**Kick-off memo: console table with two drawers and a low shelf**

Customers with narrow halls want somewhere to drop keys and post, stand a lamp and keep baskets. Most tables will stand against a wall, some behind a sofa. This is a premium piece: buyers expect good joinery and a surface they can sand and refinish at home. We expect about 24 a year.

**Size and handling**
- At most 1,250 mm long and 420 mm deep; top 750 to 950 mm high.
- At most 25 kg. Two people carry it by the ends of the top.
- With the drawers shut, nothing may reach past the edge of the top, where it would catch clothes.

**Loads and use**
- People lean on the top: 500 N, as close as 25 mm to either end.
- The shelf carries 150 N of books, spread along it, and sags no more than 3 mm over the years. Baskets 400 mm high must fit on it, and 150 mm must stay clear underneath for cleaning.
- Each drawer holds up to 3 kg. With the usual 2 kg inside, it opens with no more than 20 N.
- DL envelopes (220 x 110 mm) lift straight out of an open drawer.
- A drawer can't be pulled out by accident, but comes out without tools.
- A child pulling at an open, full drawer with 100 N must not bring the table over, wherever it stands.

**Surroundings**
- Heated homes, 30 to 65% relative humidity over the year. No split top, no jammed drawers.
- No fixings in view from the front, the ends or above.

**Making it**
We are a small cabinetmaking shop. There is no money for dedicated tooling at this volume, and our stock comes at most 200 mm wide.

---

**What the brief really asks**

A surface that can be sanded for years means solid wood; a veneer would wear through. I choose walnut for everything in view when the drawers are shut. Solid wood then brings the hardest problem: air at 30 to 65% humidity would in time shift its moisture by about 6 points, but indoors it lags and follows some 4 of them in a year, and a 380 mm top moves 380 x 0.0027 x 4 = 4 mm across the grain. Every wide piece needs room for that.

The second problem is the shallow depth. An open drawer hangs in front of the feet, so tipping needs its own answer. The third is the end load, which falls outside the legs.

**Overall layout**

The table is 1,100 x 380 x 840 mm. Four 45 mm legs stand 870 x 318 mm over their outer faces, leaving 115 mm of top at each end to lift by. With 500 N placed 25 mm from an end, the overturning moment about the feet is 500 x 92 = 46 N·m. The table's 200 N weight resists with 200 x 433 = 87 N·m, so it stays down. At the front edge the same load presses 32.5 mm ahead of the feet: 500 x 32.5 = 16 N·m, against the 22.4 N·m that remain even with both drawers open and full (see "Keeping it upright").

The legs taper to 22 mm over the lowest 180 mm, on their inner faces only. Tapering the outer faces would pull the feet inward and narrow a stance that is already short.

Aprons 138 mm high close the back and ends. At the front, two 20 mm rails and a divider leave two openings of 379 x 98 mm. The shelf face is 237 mm above the floor, which leaves 441 mm above it for baskets and 205 mm under the stretchers.

**A top that moves and still carries a person**

A plain panel would be simplest, but nothing would hold its overhangs flat. Cross-pieces glued along their whole length would hold them, and split the panel when it shrinks. So each end gets a breadboard piece 90 mm wide, glued only at its middle tenon.

The 24 mm panel has a 10 mm tongue and three tenons, 54 mm wide and 36 mm long. The outer two can slide 3 mm each way, on slotted peg holes. They need about 1.2 mm. At the peg holes, 132 mm of tenon width remains: 500 N x 51 mm / (132 x 10² / 6) = 12 MPa, against roughly 100 MPa for walnut. If someone leans on a corner, one outer tenon may take it all: 25,500 / (42 x 10² / 6) = 36 MPa. The pegs enter from below and stop 4 mm short of the surface.

Two screws on the centre line locate the top on the frame. Eight steel clips hold it down and slide in slots as it moves.

**Drawers: how far out, and on what**

Metal slides would take some 25 mm from each drawer's width and put steel in view. Waxed wood is enough if the stroke is right.

The top overhangs the drawer fronts by 34 mm and the fronts are 20 mm thick, so a 110 mm envelope needs at least 164 mm of stroke. I choose 186 mm, which leaves 132 mm clear. The sides run on 31 mm past the drawer back, so 96 mm still bears in the frame. With 2 kg inside, the drawer weighs 35 N and its centre is 59 mm ahead of the rail. The faces carry 35 x (1 + 2 x 59 / 96) = 78 N, and at a friction of 0.2 it slides with 16 N. At 210 mm of stroke only 72 mm would bear, and the force would reach 23 N.

Runners carry the sides, kickers above stop them tipping, and guides leave 1 mm each side. These parts and the drawers' sides and backs are maple, with plywood bottoms that hardly move. There is 1.5 mm above the drawer; a 96.5 mm maple side grows about 1.4 mm over the year, but a long damp spell could bring the full 6 points and 96.5 x 0.0035 x 6 = 2.0 mm. A drawer fitted at its driest would then jam, and a wider gap would guide it poorly. So the boards for the drawers lie in the shop at about 50% humidity until a meter reads 9% moisture, the middle of their range, and only then are planed to height. That leaves 3 points to gain, or 96.5 x 0.0035 x 3 = 1.0 mm, and the other 0.5 mm covers a reading that is one point out. At their driest the gap is 2.5 mm, and an open drawer droops 186 x 2.5 / 96 = 4.8 mm at its front.

A turn button hangs behind the upper rail and catches the drawer back by 11.5 mm. Turned a quarter, it lets the drawer out. The back is 5 mm lower than the sides, so air escapes on closing. Stop blocks behind the sides are planed until the fronts close flush. The pulls stand out 26 mm, 8 mm inside the top's edge. They are screwed on from inside the drawer, where the heads would show from above, so these are sunk 5 mm under walnut plugs.

**Keeping it upright**

With both drawers open and holding 3 kg, the frame holds the table down with 167 N x 165 mm = 27.6 N·m about the front feet. The drawers take back 2 x 45 x 58 = 5.2 N·m. The rest is overcome by 22.4 / 0.747 = 30 N at a handle. To resist 100 N unaided, the feet would have to stand about 360 mm ahead of the centre line; half the permitted depth is 210 mm.

So a bought nylon strap goes on the back apron, to be screwed to the wall on delivery. With the top against the wall, its line of pull passes about 510 mm from the front feet, so it carries (74.7 - 22.4) / 0.51 = about 103 N of its rated 500 N.

Behind a sofa there is no wall to hold. Two more of these straps therefore go on the backs of the rear legs, to be screwed to the floor just behind the feet, clear of any heating pipes. They pull about 320 mm from the front feet, so even one alone would carry (74.7 - 22.4) / 0.32 = about 163 N. A table for a wall goes without this pair. We fix the strap or the pair on delivery, with the drawers taken out, and only then put them back in.

**Shelf and frame joints**

The shelf is 190 x 18 mm: our widest boards are 200 mm, and planing their edges takes some of that. Under 150 N spread over 820 mm it sags 5 x 150 x 820³ / (384 x 11,000 x 92,340) = 1.1 mm. Its 60 mm middle tenons are glued into the stretchers and tie the end frames together. The dry tongues beside them have more than 3 mm each way to swell.

Aprons and stretchers have glued tenons. The upper rail drops into the front legs on dovetails, which keep the legs from spreading.

**Making 24 a year**

Everything is sawn, planed and routed with standard cutters. Mortises are cut while the legs are still square, with relieved corners that accept square tenons. One dovetail cutter makes the drawers' tails and sockets, so the sockets have round ends. The top is glued up from three boards and planed before its ends are routed. The walnut is oiled, except for the pulls, which are painted black. The drawers' sides and backs are varnished, and running faces are waxed. We buy the dowels, plugs, clips, screws, washers and straps.

**Order of assembly**

Glue up the two end frames. Build the lower frame from back apron, ledger, runners and lower rail, then close the end frames onto it and the shelf. Glue in the side guides. Lower in the upper rail, kickers and second ledger as one unit, and screw that ledger to the apron. Slide in the divider, then fit the centre guide and stops. Insert the finished drawers, and add the turn buttons from above while the frame is open. Fit the straps. Lay on the pegged top and fasten it from below with the drawers open.

**Check against the brief**

- Size: met, 1,100 x 380 x 840 mm.
- Mass: met, about 20 kg. Each of the two carriers lifts 200 / 2 = 100 N at an end, a fifth of the 500 N for which the breadboard joint is to be tested.
- Nothing past the top's edge: met, by 8 mm at the pulls.
- 500 N near an end: stability and tenons are met by calculation. The breadboard's cheeks beside the tenons are only 6.9 mm thick and are bent across their grain, so this joint is to be tested. Before release the cheeks must also be worked out for a load on one corner; if they are too weak, the tongue and tenons must be thinner.
- Shelf: met, 1.1 mm at first and about 2 mm if creep doubles it. Basket height and cleaning room are met, at 441 and 205 mm.
- Drawer load of 3 kg: to be tested.
- Opening force: 16 N when waxed, to be tested. Once the wax has gone, friction of 0.3 gives 23 N and misses the target, so the owner must re-wax. Whether owners can be asked to do so is still a question for the buyer; if not, the sides' running edges need a slip tape with friction below 20 / 78 = 0.256, and must be planed down by its thickness to keep the gap above the drawer.
- Envelopes: met, 132 mm clear.
- Drawer retention and removal: met by the turn button.
- 100 N pull: met by calculation only with the strap fixed to the wall, or the pair behind the legs to the floor. Unstrapped, it is missed, at about 30 N. The customer must be told. This point stays open: the buyer has yet to say whether a table that relies on its straps will do, also where neither wall nor floor may be drilled.
- Humidity: met by calculation. The top and shelf have the room they need. The drawers, planed to height at 9% moisture, swell by only 1.0 of the 1.5 mm above them. The panel's edges will step up to 2 mm from the breadboard ends.
- Hidden fixings: met, with the drawers open or shut, only on a table for a wall whose strap is not yet fixed. Once screwed to the wall, the strap hangs about 37 mm below the back apron and can be seen from the ends and from a low angle in front. The pair behind the legs can be seen from the ends and from an angle in front. Both miss the target. Straps can't reach wall or floor unseen, so we ask the buyer whether they may show.
- Refinishing: met, solid oiled wood.
- Volume and tooling: met, with standard cutters.
- Stock width: met. The shelf is the widest single board, and 200 - 190 = 10 mm is left for planing its edges.

design.py (build123d, millimetres) builds the pieces and their assembly, and ends with product, the parts list, where each made piece names the folder of its shop programs. Its other words: bodies: what moves as one, the first standing still; joins: how the copies of a body hold; joints: a tree, each at 0 in the pose drawn; holds_by: the pair that keeps a setting, or hand, or load; flexible: thin and springy; stops: copies that meet at the end of a range; order: each copy with the way it comes from, and how far; show: about six seconds of the product at work; carries: the load of its use; yearly: how many are made in a year; spec: the ratings, loads, sizes and flows of such a product.

FILE: design.py
"""Walnut console table with breadboard ends, two dovetailed drawers and a low shelf.

A board is built with its grain along x, its width along y and its thickness along z;
the legs, the divider and the pegs are built standing, with their grain along z.
"""
from math import asin, degrees, radians, tan

from build123d import *


# Top
HEIGHT = 840
TOP_L, TOP_W, TOP_T = 1100, 380, 24
END_W, BEVEL_W, TIP_T = 90, 50, 15  # breadboard ends
TONGUE_T, TONGUE_L, TONGUE_STOP = 10, 10, 25
TOP_TENON_W, TOP_TENON_L, TOP_TENON_PITCH, ROOT_R = 54, 36, 115, 5  # three tenons; only the middle one is glued
PEG_D, PEG_L, PEG_IN, PEG_CHAMFER = 6, 20, 14, 0.5  # stock dowels, driven tight from below while the joint is clamped shut
SWELL = 3  # room each way for movement across the grain

# Frame
SPAN_X, SPAN_Y = 780, 228  # between the legs
LEG, FOOT, TAPER_H, FOOT_CHAMFER = 45, 22, 180, 1.5
BOARD = 20  # thickness of aprons, rails, stretchers and drawer fronts
APRON_H, APRON_SET, RAIL_SET = 138, 5, 3  # aprons and rails are set back from the legs' faces
DIVIDER_W, DIVIDER_TAIL, DIVIDER_TAIL_H = 22, 19, 5
DIVIDER_D = 26
STRETCHER_H, STRETCHER_Z = 45, 228
SHELF_W, SHELF_T = 190, 18
ROUND, EASE = 3, 1  # rounded and chamfered edges; the others are broken by sanding but drawn sharp

# Joints
FIT, GLUE_ROOM = 0.2, 1  # play across a joint, and room under a tenon
SLACK = 1  # hidden ends and edges stand this much clear, so that they can't hold the frame's shoulders open
TENON_T, TENON_L, STUB_L = 8, 22, 10
APRON_TENON_W, STRETCHER_TENON_W = 102, 33
RELIEF_D, RELIEF_IN = 5, 1.6  # cutter reliefs in the corners
TWIN_H, TWIN_PITCH = 12, 16  # twin tenons of the lower rail
SHELF_TONGUE_W, SHELF_TONGUE_L, SHELF_TENON_W, SHELF_TENON_L = 170, 8, 60, 14
TAIL_ANGLE, TAIL_W, TAIL_L = 8, 14, 10  # the dovetail cutter, and the drawers' tails
RAIL_TAIL_W, RAIL_TAIL_L, RAIL_TAIL_T = 30, 18, 12  # dovetails of the upper rail

# Inside the frame
RUNNER_W, KICKER_W, GUIDE_H = 60, 80, 20
STUB_W, CENTRE_STUB_W, STUB_IN = 20, 40, 46  # stub tenons, and their distance from the side apron
STOP_L, STOP_H = 40, 30  # closing stops behind the drawer sides, planed until the fronts close flush
LEDGER_SCREWS = (-240, -60, 60, 240)
TOP_SCREW_IN, CLIP_Y = 68, 78  # two screws centre the top, and eight clips let it move
CLIP_W, CLIP_T, CLIP_FLANGE, CLIP_TONGUE, CLIP_HOLE = 16, 2, 22, 7, 16
CLIP_DROP = 10  # the clip is sold with a step of 9.5, so its screw draws it tight; drawn as fitted
CLIP_SLOT_L, CLIP_SLOT_W, CLIP_SLOT_D = 30, 6, 10

# Drawers
GAP, HEAD_GAP = 1, 1.5  # beside and under each front, and above it, where the drawer swells; true at 9% moisture
PULL_L, PULL_H, PULL_OUT, PULL_FOOT, PULL_BAR = 116, 15, 26, 22, 10
PULL_ROUND, PULL_CORNER_R = 4, 5
PULL_INNER_R = 6
DRAWER_L, STROKE = 284, 186  # the sides run on past the back, so a third of the drawer stays in the frame
SIDE_T, SIDE_LEAD = 12, 2  # the sides' rear corners are chamfered
BACK_T, BACK_DROP, BACK_TAIL_L = 18, 5, 5  # the low back lets air pass, and has sliding dovetails
BOTTOM_T, BOTTOM_Z, GROOVE_D, GROOVE_W = 6, 6, 5, 6.4  # the groove takes 6 mm plywood at its thickest (EN 315)
TAIL_ZS = (26, 52, 78)  # heights of the half-blind dovetails
BUTTON_W, BUTTON_T, BUTTON_ARM = 18, 6, 28  # opening stop, behind the upper rail: turned aside, it frees the drawer

# Bought fastenings
SCREW_D, HEAD_D, SHORT, LONG = 3.5, 7, 20, 35  # countersunk wood screws
PILOT_D, CLEAR_D, TIP_ROOM = 2.5, 4, 0.5  # their holes
PLUG_D, PLUG_T = 10, 5  # walnut plugs over the screw heads of the pulls
PAN_L, PAN_D, PAN_TOP_D, PAN_H = 19, 6.6, 4.5, 2.9  # pan-head screws of the turn buttons and the straps
WASHER_BORE, WASHER_D, WASHER_T = 4.3, 9, 0.8  # ISO 7089 M4 washer
WAVE_T, WAVE_H = 0.5, 0.8  # DIN 137 M4 wave washer on it, set to this height but drawn flat
STRAP_W, STRAP_T, STRAP_PITCH, STRAP_HOLE, STRAP_Z = 20, 1.5, 130, 4.5, 776  # anti-tip strap on the back apron
FLOOR_STRAP_Z = 124  # two more behind the rear legs: swung down, they just reach a screw in the floor

# Sizes that follow
FLARE = tan(radians(TAIL_ANGLE))
LEG_H = HEIGHT - TOP_T
PANEL_L, TONGUE_W = TOP_L - 2 * END_W, TOP_W - 2 * TONGUE_STOP
PEG_X, TOP_TENON_YS = PANEL_L / 2 + PEG_IN, (-TOP_TENON_PITCH, 0, TOP_TENON_PITCH)
TOP_MORTISE_L = TOP_TENON_W + TONGUE_T + 2 * (ROOT_R + SWELL)
TOP_GROOVE_L = TOP_MORTISE_L - TOP_TENON_W + TONGUE_W
LEG_X, LEG_Y = (SPAN_X + LEG) / 2, (SPAN_Y + LEG) / 2
APRON_OFF = (LEG - BOARD) / 2 - APRON_SET
APRON_Z = LEG_H - APRON_H / 2
INNER_X, INNER_Y = LEG_X + APRON_OFF - BOARD / 2, LEG_Y + APRON_OFF - BOARD / 2
FRONT_Y, RUNNER_L, LEDGER_L = RAIL_SET - LEG_Y - LEG / 2, SPAN_Y - 2 * SLACK, SPAN_X - SLACK
RAIL_W, LEDGER_W = -FRONT_Y - RUNNER_L / 2, INNER_Y - RUNNER_L / 2  # both meet the shoulders of the runners and kickers
RAIL_Y = FRONT_Y + RAIL_W / 2
RAIL_OFF = LEG_Y + RAIL_Y  # from the middle of the leg to that of the rail
UPPER_Z, LOWER_Z = LEG_H - BOARD / 2, LEG_H - APRON_H + BOARD / 2
SILL_Z, DIVIDER_RUN = LOWER_Z + BOARD / 2, DIVIDER_D - DIVIDER_TAIL / 2
RAIL_NECK, RAIL_TAIL_OUT = RAIL_TAIL_W - FIT - 2 * RAIL_TAIL_L * FLARE, RAIL_TAIL_L - SLACK / 2
SHELF_L, SHELF_GROOVE_L = 2 * INNER_X, SHELF_TONGUE_W + TENON_T + 2 * SWELL
RUNNER_X, KICKER_X = INNER_X - SLACK - RUNNER_W / 2, INNER_X - (FIT + KICKER_W) / 2
STUB_X, TOP_SCREW_X = INNER_X - STUB_IN, INNER_X - TOP_SCREW_IN
STUB_MORTISES = ((-STUB_X, STUB_W), (0, CENTRE_STUB_W), (STUB_X, STUB_W))
SIDE_GUIDE_W, CENTRE_GUIDE_L = INNER_X - SPAN_X / 2, RUNNER_L + RAIL_W - DIVIDER_D
OPENING_W, OPENING_H = (SPAN_X - DIVIDER_W) / 2, APRON_H - 2 * BOARD
DRAWER_X, DRAWER_W = (OPENING_W + DIVIDER_W) / 2, OPENING_W - 2 * GAP
FRONT_H, SIDE_H, SIDE_L = OPENING_H - GAP - HEAD_GAP, OPENING_H - HEAD_GAP, DRAWER_L - BOARD
BACK_L, BACK_Y, BACK_Z = DRAWER_W - 2 * SIDE_T, RAIL_W + BUTTON_T + STROKE, BOTTOM_Z + BOTTOM_T
BACK_H, BACK_IN = SIDE_H - BACK_DROP - BACK_Z, DRAWER_L - BACK_Y - BACK_T / 2
GROOVE_Z = BACK_Z - GROOVE_W / 2
BOTTOM_W, BOTTOM_L = BACK_L + 2 * GROOVE_D - SLACK, BACK_Y + BACK_T - BOARD + GROOVE_D - SLACK / 2
FRONT_GROOVE_L = BOTTOM_W + GROOVE_W
SOCKET_X = DRAWER_W / 2 - SIDE_T + TAIL_W / 2
STOP_T, STOP_PITCH = INNER_Y - FRONT_Y - DRAWER_L, DRAWER_W - STOP_L
PULL_CENTRES, PULL_Z = PULL_L - PULL_FOOT, GAP + FRONT_H / 2
BUTTON_STACK, STRAP_STACK = BUTTON_T + WASHER_T + WAVE_H, STRAP_T + WASHER_T
BUTTON_SWING = 90 + degrees(asin((BOARD - BUTTON_W) / (2 * BUTTON_ARM - BUTTON_W)))  # until its tip meets the top
CLIP_X_SIDE, CLIP_X_CENTRE = KICKER_X - KICKER_W / 2 - CLIP_HOLE, RUNNER_W / 2 + CLIP_HOLE
CLIP_SLOT_Z = (BOARD - CLIP_SLOT_W) / 2 - CLIP_DROP
CLIP_XS = (-CLIP_X_SIDE, -CLIP_X_CENTRE, CLIP_X_CENTRE, CLIP_X_SIDE)

# A breadboard end in section, from the joint outward
END_SECTION = [(0, 0), (END_W - BEVEL_W, 0), (END_W, TOP_T - TIP_T), (END_W, TOP_T), (0, TOP_T)]

# A leg seen from the side, its outer face to the right
FOOT_IN, FOOT_OFF = LEG / 2 - FOOT, (LEG - FOOT) / 2  # the foot's inner face and its middle
LEG_PROFILE = [(-LEG / 2, LEG_H), (-LEG / 2, TAPER_H), (FOOT_IN, FOOT_CHAMFER), (FOOT_IN + FOOT_CHAMFER, 0),
               (LEG / 2 - FOOT_CHAMFER, 0), (LEG / 2, FOOT_CHAMFER), (LEG / 2, LEG_H)]

# Mortises in a leg: distance outward from the middle of the face, height, width of the tenon
APRON_MORTISE = (APRON_OFF, APRON_Z, APRON_TENON_W)
END_MORTISES = [APRON_MORTISE, (APRON_OFF, STRETCHER_Z, STRETCHER_TENON_W)]
TWIN_MORTISES = [(y, LOWER_Z, TWIN_H) for y in (-TWIN_PITCH / 2, TWIN_PITCH / 2)]

ON_FLOOR = (Align.CENTER, Align.CENTER, Align.MIN)
HANGING = (Align.CENTER, Align.CENTER, Align.MAX)


def relief_pitch(size):
    return size + FIT - 2 * RELIEF_IN


def mortise(tenon_w, tenon_l):
    """The room for a square tenon, below z = 0, with corners relieved for the cutter."""
    with BuildPart() as room:
        with BuildSketch():
            Rectangle(tenon_w + FIT, TENON_T + FIT)
            with GridLocations(relief_pitch(tenon_w), relief_pitch(TENON_T), 2, 2):
                Circle(RELIEF_D / 2)
        extrude(amount=-tenon_l - GLUE_ROOM)
    return room.part


def dovetail(tip, length, run):
    """A dovetail that flares from z = 0 up to its tip, round about the origin and straight along +x."""
    neck = tip - 2 * length * FLARE
    with BuildPart() as tail:
        with BuildSketch(Plane.YZ):
            Polygon((-neck / 2, 0), (neck / 2, 0), (tip / 2, length), (-tip / 2, length), align=None)
        extrude(amount=run)
        Cone(neck / 2, tip / 2, length, arc_size=180, rotation=(0, 0, 90), align=(Align.NONE, Align.NONE, Align.MIN))
    return tail.part


def tenoned(length, width, thick, tenon_w, tenon_l, tenon_y=0):
    """A board with a tenon on each end; its length is that between the shoulders."""
    with BuildPart() as board:
        Box(length, width, thick)
        with Locations((0, tenon_y)):
            Box(length + 2 * tenon_l, tenon_w, TENON_T)
    return board.part


def pilot(screw, through):
    """Depth of the pilot hole for a screw that first passes through so much."""
    return screw - through + TIP_ROOM


def long_edges(part):
    return part.edges().filter_by(Axis.X).group_by(SortBy.LENGTH)[-1]


def screw_hole():
    """A countersunk clearance hole at each current location."""
    CounterSinkHole(CLEAR_D / 2, HEAD_D / 2, counter_sink_angle=90)


def make_top_panel():
    """Three boards are edge-glued and planed flat, and only then tenoned as one. Its underside is on z = 0."""
    with BuildPart() as panel:
        Box(PANEL_L, TOP_W, TOP_T, align=ON_FLOOR)
        chamfer(long_edges(panel), EASE)
        with BuildSketch(Plane.XY.offset(TOP_T / 2)) as ends:
            Rectangle(PANEL_L, TOP_W)
            Rectangle(PANEL_L + 2 * TONGUE_L, TONGUE_W)
            with GridLocations(0, TOP_TENON_PITCH, 1, 3):
                Rectangle(PANEL_L + 2 * TOP_TENON_L, TOP_TENON_W)
            shoulder, tongue, _ = ends.vertices().group_by(lambda v: round(abs(v.X)))
            fillet([v for v in shoulder if abs(v.Y) < TOP_W / 2 - 1] + [v for v in tongue if abs(v.Y) < TONGUE_W / 2 - 1], ROOT_R)
        extrude(amount=TONGUE_T / 2, both=True)
        with BuildSketch():  # the outer pegs stand in slots, so that the panel can swell
            with GridLocations(2 * PEG_X, 0, 2, 1):
                Circle(PEG_D / 2)
            with GridLocations(2 * PEG_X, 2 * TOP_TENON_PITCH, 2, 2):
                SlotCenterToCenter(2 * SWELL, PEG_D, rotation=90)
        extrude(amount=TOP_T, mode=Mode.SUBTRACT)
        with GridLocations(2 * TOP_SCREW_X, 0, 2, 1):
            Hole(PILOT_D / 2, pilot(LONG, BOARD))
        with Locations([(x, y) for x in CLIP_XS for y in (-CLIP_Y, CLIP_Y)]):
            Hole(PILOT_D / 2, pilot(SHORT, CLIP_T))
    return panel.part


def make_breadboard_end():
    with BuildPart() as end:
        with BuildSketch(Plane.YZ):
            Polygon(*END_SECTION, align=None)
        extrude(amount=TOP_W / 2, both=True)
        across = end.edges().filter_by(lambda e: abs(e.center().X) > 1 and e.length > TOP_T)
        seam, *_, tip = end.edges().filter_by(Axis.X).group_by(Axis.Y)
        chamfer(across + tip + [seam.sort_by(Axis.Z)[-1]], EASE)
        joint = Plane.XZ.shift_origin((0, 0, TOP_T / 2))
        with BuildSketch(joint):
            SlotOverall(TOP_GROOVE_L, TONGUE_T + FIT)
        extrude(amount=-TONGUE_L - GLUE_ROOM, mode=Mode.SUBTRACT)
        with BuildSketch(joint):
            with GridLocations(TOP_TENON_PITCH, 0, 3, 1):
                SlotOverall(TOP_MORTISE_L, TONGUE_T + FIT)
        extrude(amount=-TOP_TENON_L - GLUE_ROOM, mode=Mode.SUBTRACT)
        with Locations((0, PEG_IN)), GridLocations(TOP_TENON_PITCH, 0, 3, 1):
            Hole(PEG_D / 2, PEG_L + GLUE_ROOM)
    return end.part


def make_peg():
    """Bought."""
    with BuildPart() as peg:
        Cylinder(PEG_D / 2, PEG_L, align=ON_FLOOR)
        chamfer(peg.edges().filter_by(GeomType.CIRCLE), PEG_CHAMFER)
    return peg.part


def leg(side, end):
    """side: -1 left, 1 right; end: -1 front, 1 rear. The two inner faces taper."""
    with BuildPart() as post:
        for plane, way, mode in ((Plane.XZ, side, Mode.ADD), (Plane.YZ, end, Mode.INTERSECT)):
            with BuildSketch(plane):
                Polygon(*[(way * u, z) for u, z in LEG_PROFILE][::way], align=None)
            extrude(amount=LEG, both=True, mode=mode)
        fillet(post.edges().filter_by(lambda e: e.length > 2 * LEG), ROUND)
        for off, z, width in END_MORTISES:
            with Locations(Plane((side * off, -end * LEG / 2, z), (0, 0, 1), (0, -end, 0))):
                add(mortise(width, TENON_L), mode=Mode.SUBTRACT)
        for off, z, width in TWIN_MORTISES if end < 0 else [APRON_MORTISE]:
            with Locations(Plane((-side * LEG / 2, end * off, z), (0, 0, 1), (-side, 0, 0))):
                add(mortise(width, TENON_L), mode=Mode.SUBTRACT)
        if end < 0:  # socket for the upper rail; the cutter runs on past its floor in both corners
            with Locations(Plane((-side * LEG / 2, 0, LEG_H - RAIL_TAIL_T), (0, 0, 1), (side, 0, 0))):
                add(split(dovetail(RAIL_TAIL_W, RAIL_TAIL_L, RAIL_TAIL_T), Plane.YZ, mode=Mode.PRIVATE), mode=Mode.SUBTRACT)
                with GridLocations(0, RAIL_TAIL_W - TAIL_W, 1, 2):
                    add(dovetail(TAIL_W, RAIL_TAIL_L, RAIL_TAIL_T), mode=Mode.SUBTRACT)
        else:  # for the floor strap, in line with the foot that hides it
            with Locations(Location((side * FOOT_OFF, LEG / 2, FLOOR_STRAP_Z), (-90, 0, 0))):
                Hole(PILOT_D / 2, pilot(PAN_L, STRAP_STACK))
    return post.part


def make_front_left_leg():
    return leg(-1, -1)


def make_front_right_leg():
    return leg(1, -1)


def make_rear_left_leg():
    return leg(-1, 1)


def make_rear_right_leg():
    return leg(1, 1)


def apron(length):
    with BuildPart() as board:
        add(tenoned(length, APRON_H, BOARD, APRON_TENON_W, TENON_L))
        chamfer(board.edges().filter_by(Axis.X).group_by(Axis.Y)[0], EASE)
    return board.part


def make_side_apron():
    return apron(SPAN_Y)


def make_back_apron():
    with BuildPart() as board:
        add(apron(SPAN_X))
        with Locations([(x, z - APRON_Z, BOARD / 2) for x in LEDGER_SCREWS for z in (LOWER_Z, UPPER_Z)]):
            Hole(PILOT_D / 2, pilot(LONG, LEDGER_W))
        with Locations((0, STRAP_Z - APRON_Z, -BOARD / 2)):
            Hole(PILOT_D / 2, pilot(PAN_L, STRAP_STACK))
    return board.part


def make_stretcher():
    with BuildPart() as board:
        add(tenoned(SPAN_Y, STRETCHER_H, BOARD, STRETCHER_TENON_W, TENON_L))
        fillet(long_edges(board), ROUND)
        inner_face = Plane.XY.offset(BOARD / 2)
        with BuildSketch(inner_face):  # housing for the shelf
            SlotOverall(SHELF_GROOVE_L, TENON_T + FIT)
        extrude(amount=-SHELF_TONGUE_L - GLUE_ROOM, mode=Mode.SUBTRACT)
        with Locations(inner_face):
            add(mortise(SHELF_TENON_W, SHELF_TENON_L), mode=Mode.SUBTRACT)
    return board.part


def make_shelf():
    """Its middle tenons are glued, and tie the two end frames together; the dry tongues keep it flat as it swells."""
    with BuildPart() as board:
        add(tenoned(SHELF_L, SHELF_W, SHELF_T, SHELF_TONGUE_W, SHELF_TONGUE_L))
        fillet(long_edges(board), ROUND)
        Box(SHELF_L + 2 * SHELF_TENON_L, SHELF_TENON_W, TENON_T)
    return board.part


def web_rail(length, width):
    """A rail or ledger, with mortises in its +y edge for three runners or kickers."""
    with BuildPart() as rail:
        Box(length, width, BOARD)
        for x, stub_w in STUB_MORTISES:
            with Locations(Plane((x, width / 2, 0), (1, 0, 0), (0, 1, 0))):
                add(mortise(stub_w, STUB_L), mode=Mode.SUBTRACT)
    return rail.part


def divider_socket(way):
    """In the rail's upper face (way = 1) or lower face (-1), open to the front."""
    return Plane((0, DIVIDER_RUN - RAIL_W / 2, way * BOARD / 2), (0, -1, 0), (0, 0, -way)) * dovetail(DIVIDER_TAIL, DIVIDER_TAIL_H, DIVIDER_RUN)


def make_lower_rail():
    with BuildPart() as rail:
        add(web_rail(SPAN_X, RAIL_W))
        chamfer(long_edges(rail).group_by(Axis.Y)[0].sort_by(Axis.Z)[0], EASE)
        with Locations((0, -RAIL_OFF)), GridLocations(0, TWIN_PITCH, 1, 2):
            with GridLocations(SPAN_X + TENON_L, 0, 2, 1):
                Box(TENON_L, TENON_T, TWIN_H)
        add(divider_socket(1), mode=Mode.SUBTRACT)
    return rail.part


def make_upper_rail():
    with BuildPart() as rail:
        add(web_rail(SPAN_X, RAIL_W))
        with BuildSketch(Plane.XY.offset(BOARD / 2)):
            with Locations((0, -RAIL_OFF)), PolarLocations(SPAN_X / 2, 2):
                tip = RAIL_NECK + 2 * RAIL_TAIL_OUT * FLARE
                Trapezoid(tip, RAIL_TAIL_OUT, 90 - TAIL_ANGLE, rotation=90, align=(Align.CENTER, Align.MAX))
                with Locations((RELIEF_D / 2, 0)), GridLocations(0, RAIL_NECK, 1, 2):
                    Circle(RELIEF_D / 2, mode=Mode.SUBTRACT)
        extrude(amount=-RAIL_TAIL_T)
        add(divider_socket(-1), mode=Mode.SUBTRACT)
        with Locations([Location((x, RAIL_W / 2, 0), (-90, 0, 0)) for x in (-DRAWER_X, DRAWER_X)]):
            Hole(PILOT_D / 2, pilot(PAN_L, BUTTON_STACK))
    return rail.part


def make_divider():
    with BuildPart() as post:
        Box(DIVIDER_W, DIVIDER_D, OPENING_H)
        for way in (1, -1):
            with Locations(Plane((0, DIVIDER_RUN - DIVIDER_D / 2, way * OPENING_H / 2), (0, -1, 0), (0, 0, way))):
                add(dovetail(DIVIDER_TAIL - FIT, DIVIDER_TAIL_H, DIVIDER_RUN))
    return post.part


def make_ledger():
    with BuildPart() as ledger:
        add(web_rail(LEDGER_L, LEDGER_W))
        with Locations([Location((x, LEDGER_W / 2, 0), (-90, 0, 0)) for x in LEDGER_SCREWS]):
            screw_hole()
    return ledger.part


def make_side_runner():
    """It stands clear of the side apron, whose lower edge moves with the seasons."""
    return tenoned(RUNNER_L, RUNNER_W, BOARD, STUB_W, STUB_L, STUB_X - RUNNER_X)


def make_centre_runner():
    return tenoned(RUNNER_L, RUNNER_W, BOARD, CENTRE_STUB_W, STUB_L)

def clip_slots(width):
    """In a kicker's -y edge: the clips slide along them as the top swells."""
    with BuildPart() as slots:
        with BuildSketch(Plane.XZ.offset(width / 2)):
            with Locations((0, CLIP_SLOT_Z)), GridLocations(2 * CLIP_Y, 0, 2, 1):
                SlotOverall(CLIP_SLOT_L, CLIP_SLOT_W)
        extrude(amount=-CLIP_SLOT_D)
    return slots.part


def make_side_kicker():
    with BuildPart() as kicker:
        add(tenoned(RUNNER_L, KICKER_W, BOARD, STUB_W, STUB_L, STUB_X - KICKER_X))
        add(clip_slots(KICKER_W), mode=Mode.SUBTRACT)
        with Locations(Location((0, TOP_SCREW_X - KICKER_X, -BOARD / 2), (180, 0, 0))):
            screw_hole()
    return kicker.part


def make_centre_kicker():
    with BuildPart() as kicker:
        add(make_centre_runner())
        with PolarLocations(0, 2):
            add(clip_slots(RUNNER_W), mode=Mode.SUBTRACT)
    return kicker.part


def strip(length, width, thick):
    with BuildPart() as block:
        Box(length, width, thick)
    return block.part


def make_side_guide():
    return strip(RUNNER_L, SIDE_GUIDE_W, GUIDE_H)


def make_centre_guide():
    return strip(CENTRE_GUIDE_L, DIVIDER_W, GUIDE_H)


def make_closing_stop():
    return strip(STOP_L, STOP_T, STOP_H)

def make_drawer_front():
    """Drawer boards have their inner face on z = 0, and y measured up from the runner."""
    with BuildPart() as front:
        with Locations((0, PULL_Z)):
            Box(DRAWER_W, FRONT_H, BOARD, align=HANGING)
        with Locations([Plane((way * SOCKET_X, z, 0), (way, 0, 0), (0, 0, -1)) for way in (-1, 1) for z in TAIL_ZS]):
            add(dovetail(TAIL_W, TAIL_L, SIDE_T - TAIL_W / 2), mode=Mode.SUBTRACT)
        with BuildSketch():
            with Locations((0, GROOVE_Z)):
                SlotOverall(FRONT_GROOVE_L, GROOVE_W)
        extrude(amount=-GROOVE_D, mode=Mode.SUBTRACT)
        with Locations((0, PULL_Z)), GridLocations(PULL_CENTRES, 0, 2, 1):
            Hole(PLUG_D / 2, PLUG_T)
            with Locations((0, 0, -PLUG_T)):
                screw_hole()
    return front.part


def make_drawer_back():
    with BuildPart() as back:
        with Locations((0, BACK_Z + BACK_H / 2)):
            Box(BACK_L, BACK_H, BACK_T, align=HANGING)
        with Locations([Plane((way * BACK_L / 2, TAIL_ZS[0], -BACK_T / 2), (0, 1, 0), (way, 0, 0)) for way in (-1, 1)]):
            add(dovetail(TAIL_W - FIT, BACK_TAIL_L, BACK_Z + BACK_H - TAIL_ZS[0]))
        with Locations(Location((0, BACK_Z, -BACK_T / 2), (90, 0, 0))):
            Hole(PILOT_D / 2, pilot(SHORT, BOTTOM_T))
    return back.part


def drawer_side(way):
    """way: -1 left, 1 right, which is also the end that has the tails."""
    with BuildPart() as side:
        with Locations((0, SIDE_H / 2)):
            Box(SIDE_L, SIDE_H, SIDE_T, align=HANGING)
        chamfer(side.edges().filter_by(Axis.Z).group_by(Axis.X, reverse=way < 0)[0], SIDE_LEAD)
        with Locations([Plane((way * SIDE_L / 2, z, -TAIL_W / 2), (0, 0, -1), (way, 0, 0)) for z in TAIL_ZS]):
            add(dovetail(TAIL_W - FIT, TAIL_L, SIDE_T - TAIL_W / 2))
        with Locations(Plane((way * (BACK_IN - SIDE_L / 2), TAIL_ZS[0], 0), (0, 1, 0), (0, 0, -1))):
            add(dovetail(TAIL_W, BACK_TAIL_L, SIDE_H), mode=Mode.SUBTRACT)
        with Locations((0, GROOVE_Z)):
            Box(SIDE_L, GROOVE_W, GROOVE_D, align=HANGING, mode=Mode.SUBTRACT)
    return side.part


def make_left_drawer_side():
    return drawer_side(-1)


def make_right_drawer_side():
    return drawer_side(1)


def make_drawer_bottom():
    with BuildPart() as panel:
        Box(BOTTOM_W, BOTTOM_L, BOTTOM_T, align=ON_FLOOR)
        with Locations(Location((0, (BOTTOM_L - BACK_T) / 2, 0), (180, 0, 0))):
            screw_hole()
    return panel.part


def make_turn_button():
    """It hangs in the way of the drawer back, so its weight keeps it on guard even if its screw works loose."""
    with BuildPart() as button:
        with BuildSketch():
            with Locations(((BUTTON_ARM - BUTTON_W / 2) / 2, 0)):
                SlotOverall(BUTTON_ARM + BUTTON_W / 2, BUTTON_W)
        extrude(amount=BUTTON_T)
        Hole(CLEAR_D / 2)
    return button.part


def make_pull():
    """A bar on two feet, which stand on y = 0."""
    with BuildPart() as pull:
        with BuildSketch() as outline:
            Rectangle(PULL_L, PULL_OUT, align=(Align.CENTER, Align.MAX))
            fillet(outline.vertices().group_by(Axis.Y)[0], PULL_CORNER_R)
            RectangleRounded(PULL_L - 2 * PULL_FOOT, 2 * (PULL_OUT - PULL_BAR), PULL_INNER_R, mode=Mode.SUBTRACT)
        extrude(amount=PULL_H / 2, both=True)
        fillet(pull.edges().filter_by(lambda e: abs(e.center().Z) > 1 and e.center().Y < -1), PULL_ROUND)
        with Locations(Plane.XZ), GridLocations(PULL_CENTRES, 0, 2, 1):
            Hole(PILOT_D / 2, pilot(LONG, BOARD - PLUG_T))
    return pull.part


def make_pull_plug():
    """Bought. It is sold thicker, and planed flush once glued; drawn as fitted."""
    with BuildPart() as plug:
        Cylinder(PLUG_D / 2, PLUG_T, align=ON_FLOOR)
    return plug.part


def make_top_clip():
    """Bought. Its flange lies under z = 0, its screw on the origin, and its tongue points to +y."""
    drop, neck = CLIP_DROP, CLIP_HOLE - SWELL
    with BuildPart() as clip:
        with BuildSketch(Plane.YZ):
            Polygon((neck - CLIP_FLANGE, 0), (neck - CLIP_FLANGE, -CLIP_T), (neck - CLIP_T, -CLIP_T), (neck - CLIP_T, -drop - CLIP_T),
                    (CLIP_HOLE + CLIP_TONGUE, -drop - CLIP_T), (CLIP_HOLE + CLIP_TONGUE, -drop), (neck, -drop), (neck, 0), align=None)
        extrude(amount=CLIP_W / 2, both=True)
        with Locations(Location((0, 0, -CLIP_T), (180, 0, 0))):
            screw_hole()
    return clip.part


def make_wall_strap():
    """Bought. It is delivered lying along the apron, or up a rear leg; swung down, its free end takes a 4 mm screw that suits the wall or floor."""
    with BuildPart() as strap:
        with BuildSketch():
            with Locations((STRAP_PITCH / 2, 0)):
                SlotCenterToCenter(STRAP_PITCH, STRAP_W)
                with GridLocations(STRAP_PITCH, 0, 2, 1):
                    Circle(STRAP_HOLE / 2, mode=Mode.SUBTRACT)
        extrude(amount=STRAP_T)
    return strap.part


def make_screw(length):
    """Bought. The top of its head is on z = 0."""
    r, point = SCREW_D / 2, 1.2 * SCREW_D
    with BuildPart() as screw:
        with BuildSketch(Plane.XZ):
            Polygon((0, 0), (0, -length), (0.15, -length), (r, point - length), (r, r - HEAD_D / 2), (HEAD_D / 2, 0), align=None)
        revolve(axis=Axis.Z)
    return screw.part


def make_pan_screw():
    """Bought. Its head stands on z = 0."""
    r, point = SCREW_D / 2, 0.8 * SCREW_D
    with BuildPart() as screw:
        with BuildSketch(Plane.XZ):
            Polygon((0, PAN_H), (0, -PAN_L), (r / 5, -PAN_L), (r, point - PAN_L), (r, 0), (PAN_D / 2, 0),
                    (PAN_D / 2, 0.6 * PAN_H), (PAN_TOP_D / 2, PAN_H), align=None)
        revolve(axis=Axis.Z)
    return screw.part


def make_washer(thick):
    """Bought. The wave washer presses the turn button onto the upper rail, through the plain one."""
    with BuildPart() as washer:
        Cylinder(WASHER_D / 2, thick, align=ON_FLOOR)
        Hole(WASHER_BORE / 2)
    return washer.part


if __name__ == "__main__":
    UPRIGHT, UPSIDE_DOWN, HALF_TURN = Rot(90, 0, 0), Rot(180, 0, 0), Rot(0, 0, 180)
    ENDS = (Rot(0, 0, 90), Rot(0, 0, -90))  # left, right: each turns +y outward
    DRAWERS = [Pos(x, FRONT_Y, SILL_Z) for x in (-DRAWER_X, DRAWER_X)]
    FRONT = Pos(0, BOARD) * HALF_TURN * UPRIGHT
    BACK = Pos(0, BACK_Y) * UPRIGHT
    PLUGS = [FRONT * Pos(way * PULL_CENTRES / 2, PULL_Z, -PLUG_T) for way in (-1, 1)]
    SIDES = [Pos(0, BOARD + SIDE_L / 2) * end * Pos(0, DRAWER_W / 2 - SIDE_T) * UPRIGHT for end in ENDS]
    PIVOT = Pos(0, RAIL_W, UPPER_Z - SILL_Z) * Rot(-90, 0, 90)
    STRAP = Pos(0, INNER_Y + BOARD, STRAP_Z) * Rot(-90, 0, 0)
    FLOOR_STRAPS = [Pos(way * (LEG_X + FOOT_OFF), LEG_Y + LEG / 2, FLOOR_STRAP_Z) * Rot(-90, 0, -90) for way in (-1, 1)]
    CLIPS = [Pos(x, y, LEG_H) * turn for x, turn in zip(CLIP_XS, 2 * ENDS) for y in (-CLIP_Y, CLIP_Y)]
    short_screw, long_screw = make_screw(SHORT), make_screw(LONG)

    def copies(piece, places):
        return [place * piece for place in places]

    def at_ends(piece, place):
        return copies(piece, [end * place for end in ENDS])

    def in_drawers(piece, *places):
        return copies(piece, [drawer * place for drawer in DRAWERS for place in places])

    assembly = Compound(children=[
        Pos(-LEG_X, -LEG_Y) * make_front_left_leg(),  # Front left leg-1
        Pos(LEG_X, -LEG_Y) * make_front_right_leg(),  # Front right leg-1
        Pos(-LEG_X, LEG_Y) * make_rear_left_leg(),  # Rear left leg-1
        Pos(LEG_X, LEG_Y) * make_rear_right_leg(),  # Rear right leg-1
        *at_ends(make_side_apron(), Pos(0, LEG_X + APRON_OFF, APRON_Z) * UPRIGHT),  # Side apron
        *at_ends(make_stretcher(), Pos(0, LEG_X + APRON_OFF, STRETCHER_Z) * UPRIGHT),  # Stretcher
        Pos(0, LEG_Y + APRON_OFF, APRON_Z) * UPRIGHT * make_back_apron(),  # Back apron-1
        Pos(0, 0, STRETCHER_Z) * make_shelf(),  # Shelf-1
        Pos(0, RAIL_Y, LOWER_Z) * make_lower_rail(),  # Lower rail-1
        Pos(0, RAIL_Y, UPPER_Z) * make_upper_rail(),  # Upper rail-1
        Pos(0, FRONT_Y + DIVIDER_D / 2, APRON_Z) * make_divider(),  # Divider-1
        *copies(make_ledger(), [Pos(0, INNER_Y - LEDGER_W / 2, z) * HALF_TURN for z in (LOWER_Z, UPPER_Z)]),  # Ledger
        *copies(long_screw, [Pos(x, RUNNER_L / 2, z) * UPRIGHT for z in (LOWER_Z, UPPER_Z) for x in LEDGER_SCREWS]),  # Ledger screw
        *at_ends(make_side_runner(), Pos(0, RUNNER_X, LOWER_Z)),  # Side runner
        *at_ends(make_side_kicker(), Pos(0, KICKER_X, UPPER_Z)),  # Side kicker
        Pos(0, 0, LOWER_Z) * ENDS[0] * make_centre_runner(),  # Centre runner-1
        Pos(0, 0, UPPER_Z) * ENDS[0] * make_centre_kicker(),  # Centre kicker-1
        *at_ends(make_side_guide(), Pos(0, INNER_X - SIDE_GUIDE_W / 2, SILL_Z + GUIDE_H / 2)),  # Side guide
        Pos(0, (RUNNER_L - CENTRE_GUIDE_L) / 2, SILL_Z + GUIDE_H / 2) * ENDS[0] * make_centre_guide(),  # Centre guide-1
        *in_drawers(make_closing_stop(), *[Pos(way * STOP_PITCH / 2, DRAWER_L + STOP_T / 2, STOP_H / 2) for way in (-1, 1)]),  # Closing stop
        Pos(0, 0, LEG_H) * make_top_panel(),  # Top panel-1
        *at_ends(make_breadboard_end(), Pos(0, PANEL_L / 2, LEG_H)),  # Breadboard end
        *copies(make_peg(), [Pos(x, y, LEG_H) for x in (-PEG_X, PEG_X) for y in TOP_TENON_YS]),  # Peg
        *at_ends(long_screw, Pos(0, TOP_SCREW_X, LEG_H - BOARD) * UPSIDE_DOWN),  # Top screw
        *copies(make_top_clip(), CLIPS),  # Top clip
        *copies(short_screw, [clip * Pos(0, 0, -CLIP_T) * UPSIDE_DOWN for clip in CLIPS]),  # Clip screw
        *in_drawers(make_drawer_front(), FRONT),  # Drawer front
        *in_drawers(make_left_drawer_side(), SIDES[0]),  # Left drawer side
        *in_drawers(make_right_drawer_side(), SIDES[1]),  # Right drawer side
        *in_drawers(make_drawer_back(), BACK),  # Drawer back
        *in_drawers(make_drawer_bottom(), Pos(0, BACK_Y + BACK_T - BOTTOM_L / 2, BOTTOM_Z)),  # Drawer bottom
        *in_drawers(short_screw, Pos(0, BACK_Y + BACK_T / 2, BOTTOM_Z) * UPSIDE_DOWN),  # Bottom screw
        *in_drawers(make_pull(), Pos(0, 0, PULL_Z)),  # Pull
        *in_drawers(long_screw, *PLUGS),  # Pull screw
        *in_drawers(make_pull_plug(), *PLUGS),  # Pull plug
        *in_drawers(make_turn_button(), PIVOT),  # Turn button
        *in_drawers(make_washer(WASHER_T), PIVOT * Pos(0, 0, BUTTON_T)),  # Washer
        *in_drawers(make_washer(WAVE_T), PIVOT * Pos(0, 0, BUTTON_T + WASHER_T)),  # Wave washer
        *in_drawers(make_pan_screw(), PIVOT * Pos(0, 0, BUTTON_STACK)),  # Button screw
        STRAP * make_wall_strap(),  # Wall strap-1
        STRAP * Pos(0, 0, STRAP_T) * make_washer(WASHER_T),  # Washer-3
        STRAP * Pos(0, 0, STRAP_STACK) * make_pan_screw(),  # Strap screw-1
        *copies(make_wall_strap(), FLOOR_STRAPS),  # Floor strap
        FLOOR_STRAPS[0] * Pos(0, 0, STRAP_T) * make_washer(WASHER_T),  # Washer-4
        FLOOR_STRAPS[1] * Pos(0, 0, STRAP_T) * make_washer(WASHER_T),  # Washer-5
        FLOOR_STRAPS[0] * Pos(0, 0, STRAP_STACK) * make_pan_screw(),  # Strap screw-2
        FLOOR_STRAPS[1] * Pos(0, 0, STRAP_STACK) * make_pan_screw(),  # Strap screw-3
    ])


def made(wood, *names):
    return {name: {"folder": name.lower().replace(" ", "_"), "material": wood, "finish": wood} for name in names}


def each(name, *numbers):
    return [f"{name}-{n}" for n in numbers]


def glued(copy, *others):
    return [[copy, other, "glue"] for other in others]


def put(way, travel, *names):
    return {"put": list(names), "from": way, "travel": travel}


LEFT, RIGHT, AHEAD, BEHIND, ABOVE, BELOW = [-1, 0, 0], [1, 0, 0], [0, -1, 0], [0, 1, 0], [0, 0, 1], [0, 0, -1]
HANDS = ((1, "left"), (2, "right"))


def end_frame(n, hand):
    return {"group": f"{hand} end", "steps": [
        {"put": [f"Rear {hand} leg-1"]},
        put(AHEAD, 40, f"Side apron-{n}", f"Stretcher-{n}"),
        put(AHEAD, 40, f"Front {hand} leg-1")]}


def drawer_box(n, hand):
    return {"group": f"{hand} drawer", "steps": [
        {"put": [f"Drawer front-{n}"]},
        put(AHEAD, 30, f"Pull-{n}"),
        put(BEHIND, 50, *each("Pull screw", 2 * n - 1, 2 * n)),
        put(BEHIND, 50, *each("Pull plug", 2 * n - 1, 2 * n)),
        put(LEFT, 30, f"Left drawer side-{n}"),
        put(RIGHT, 30, f"Right drawer side-{n}"),
        put(ABOVE, 100, f"Drawer back-{n}"),
        put(BEHIND, 280, f"Drawer bottom-{n}"),
        put(BELOW, 30, f"Bottom screw-{n}")]}


def drawer_copies(n):
    names = ("Drawer front", "Left drawer side", "Right drawer side", "Drawer back", "Drawer bottom", "Bottom screw", "Pull")
    return [f"{name}-{n}" for name in names] + each("Pull screw", 2 * n - 1, 2 * n) + each("Pull plug", 2 * n - 1, 2 * n)


def from_underneath(slide, *names):
    """Fitted from below, while both drawers stand open."""
    opened = {copy: [0, -STROKE, 0] for n, _ in HANDS for copy in drawer_copies(n)}
    return {"put": list(names), "path": [slide, [0, 0, -200], [0, 300, 0]], "aside": opened}


product = {
    "name": "Console table with two drawers",
    "yearly": 24,
    # Each route ends with its coat; the top and the frame are really sanded and oiled once glued, and running faces waxed
    "pieces": {
        **made("walnut", "Front left leg", "Front right leg", "Rear left leg", "Rear right leg", "Side apron", "Back apron",
               "Stretcher", "Shelf", "Lower rail", "Upper rail", "Divider", "Top panel", "Breadboard end", "Drawer front"),
        **made("maple", "Ledger", "Side runner", "Side kicker", "Centre runner", "Centre kicker", "Side guide",
               "Centre guide", "Closing stop", "Left drawer side", "Right drawer side", "Drawer back", "Turn button"),
        **made("plywood", "Drawer bottom"),
        "Pull": {"folder": "pull", "material": "walnut", "finish": "black paint"},
        "Peg": {"bought": f"wood dowel {PEG_D} x {PEG_L}, beech, plain", "material": "beech", "finish": "beech", "grams": 0.4},
        "Pull plug": {"bought": f"wood plug {PLUG_D} mm, walnut, face grain", "material": "walnut", "finish": "walnut", "grams": 0.3},
        **{name: {"bought": "furniture anti-tip strap 20 x 150, nylon, 500 N", "material": "PA6", "finish": "black plastic",
                       "grams": 5, "flexible": True} for name in ("Wall strap", "Floor strap")},
        "Washer": {"bought": "ISO7089 M4"},
        "Wave washer": {"bought": "DIN137 M4"},
        **{name: {"bought": f"TAPPING {SCREW_D}x{PAN_L}"} for name in ("Button screw", "Strap screw")},
        "Top clip": {"bought": "table top Z clip 16 x 32 x 2, step 9.5", "material": "steel DC01", "finish": "zinc steel", "grams": 10},
        **{name: {"bought": f"WOOD {SCREW_D}x{SHORT}"} for name in ("Clip screw", "Bottom screw")},
        **{name: {"bought": f"WOOD {SCREW_D}x{LONG}"} for name in ("Ledger screw", "Top screw", "Pull screw")},
    },
    "bodies": {
        "frame": ["Front left leg-1"],
        **{f"{hand} drawer": drawer_copies(n) for n, hand in HANDS},
        **{f"{hand} button": [f"Turn button-{n}"] for n, hand in HANDS},
    },
    # Glue goes only on the middle tenons of top and shelf, the upper 75 mm of an apron's tenon and the last 5 mm of a peg
    "joins": [
        *[join for n, hand in HANDS for join in (
            glued(f"Front {hand} leg-1", f"Side apron-{n}", f"Stretcher-{n}", "Lower rail-1", "Upper rail-1")
            + glued(f"Rear {hand} leg-1", f"Side apron-{n}", f"Stretcher-{n}", "Back apron-1")
            + glued(f"Side runner-{n}", "Lower rail-1", "Ledger-1", f"Side guide-{n}")
            + glued(f"Side kicker-{n}", "Upper rail-1", "Ledger-2", f"Side apron-{n}")
            + glued("Shelf-1", f"Stretcher-{n}")
            + glued(f"Breadboard end-{n}", "Top panel-1", *each("Peg", 3 * n - 2, 3 * n - 1, 3 * n))
            + glued(f"Drawer front-{n}", f"Left drawer side-{n}", f"Right drawer side-{n}", *each("Pull plug", 2 * n - 1, 2 * n))
            + glued(f"Drawer back-{n}", f"Left drawer side-{n}", f"Right drawer side-{n}"))],
        *glued("Back apron-1", "Ledger-1", "Ledger-2", *each("Closing stop", 1, 2, 3, 4)),
        *glued("Centre runner-1", "Lower rail-1", "Ledger-1", "Centre guide-1"),
        *glued("Centre kicker-1", "Upper rail-1", "Ledger-2"),
        *glued("Divider-1", "Lower rail-1", "Upper rail-1"),
    ],
    # The stroke is that with the button hanging down; turned aside, it lets the drawer pull right out
    "joints": [joint for (n, hand), x in zip(HANDS, (-DRAWER_X, DRAWER_X)) for joint in (
        {"name": f"{hand} drawer", "type": "slide", "on": "frame", "moves": f"{hand} drawer",
         "at": [x, FRONT_Y, SILL_Z], "axis": AHEAD, "range": [0, STROKE]},
        {"name": f"{hand} button", "type": "hinge", "on": "frame", "moves": f"{hand} button", "at": [x, FRONT_Y + RAIL_W, UPPER_Z],
         "axis": AHEAD, "range": [-BUTTON_SWING, BUTTON_SWING], "holds_by": [f"Turn button-{n}", "Upper rail-1"]})],
    "stops": [stop for n, hand in HANDS for stop in (
        {"joint": f"{hand} drawer", "at": 0, "between": [f"Right drawer side-{n}", f"Closing stop-{2 * n}"]},
        {"joint": f"{hand} drawer", "at": STROKE, "between": [f"Drawer back-{n}", f"Turn button-{n}"]},
        *[{"joint": f"{hand} button", "at": way * BUTTON_SWING, "between": [f"Turn button-{n}", "Top panel-1"]} for way in (-1, 1)])],

    "order": [
        *[end_frame(n, hand) for n, hand in HANDS],
        {"group": "lower frame", "steps": [
            {"put": ["Back apron-1"]},
            put(AHEAD, 30, "Ledger-1"),
            put(AHEAD, 50, *each("Ledger screw", 1, 2, 3, 4)),
            put(AHEAD, 30, "Side runner-1", "Centre runner-1", "Side runner-2"),
            put(AHEAD, 30, "Lower rail-1")]},
        {"group": "upper frame", "steps": [
            {"put": ["Ledger-2"]},
            put(AHEAD, 30, "Side kicker-1", "Centre kicker-1", "Side kicker-2"),
            put(AHEAD, 30, "Upper rail-1")]},
        {"group": "top", "steps": [
            {"put": ["Top panel-1"]},
            put(LEFT, 50, "Breadboard end-1"),
            put(RIGHT, 50, "Breadboard end-2"),
            put(BELOW, 30, *each("Peg", *range(1, 7)))]},
        *[drawer_box(n, hand) for n, hand in HANDS],
        {"put": ["@left end"]},
        put(RIGHT, 50, "@lower frame"),
        put(RIGHT, 50, "Shelf-1"),
        put(RIGHT, 50, "@right end"),
        put(ABOVE, 130, "Side guide-1", "Side guide-2"),
        put(ABOVE, 60, "@upper frame"),
        put(AHEAD, 50, *each("Ledger screw", 5, 6, 7, 8)),
        put(AHEAD, 40, "Divider-1"),
        {"put": ["Centre guide-1"], "path": [[60, 0, 0], [0, -300, 0]]},  # lined up with the divider
        put(AHEAD, 300, *each("Closing stop", 1, 2, 3, 4)),
        *[put(AHEAD, 300, f"@{hand} drawer") for _, hand in HANDS],
        *[{"put": each(name, 1, 2), "path": [[0, 30, 0], [0, 0, 50]]} for name in ("Turn button", "Washer", "Wave washer", "Button screw")],
        *[put(BEHIND, 30, *names) for names in (
            ["Wall strap-1", *each("Floor strap", 1, 2)], each("Washer", 3, 4, 5), each("Strap screw", 1, 2, 3))],
        put(ABOVE, 40, "@top"),
        from_underneath([0, 0, -40], "Top screw-1", "Top screw-2"),
        from_underneath([15, 0, 0], *each("Top clip", 1, 2, 5, 6)),
        from_underneath([-15, 0, 0], *each("Top clip", 3, 4, 7, 8)),
        from_underneath([0, 0, -40], *each("Clip screw", *range(1, 9))),
    ],
    "show": [
        {"move": {"left drawer": STROKE}, "seconds": 1.5},
        {"move": {"right drawer": STROKE}, "seconds": 1.5},
        {"move": {"left drawer": 0}, "seconds": 1.5},
        {"move": {"right drawer": 0}, "seconds": 1.5},
    ],
    # It stands free, to 11 degrees with both drawers open and to 7 if they are also full; the wall strap, or the two floor straps, guard it against a hard pull
    "carries": [{"on": ["Top panel-1"], "newtons": 500}, {"on": ["Shelf-1"], "newtons": 150},
                *[{"on": [f"Drawer bottom-{n}"], "newtons": 30} for n, _ in HANDS]],
    "spec": {"size": [TOP_L, TOP_W, HEIGHT], "grams": 20000,
             "loads": [{"on": "Breadboard end-2", "newtons": 500, "way": BELOW, "at": [TOP_L / 2 - BEVEL_W / 2, 0, HEIGHT]}]},
}
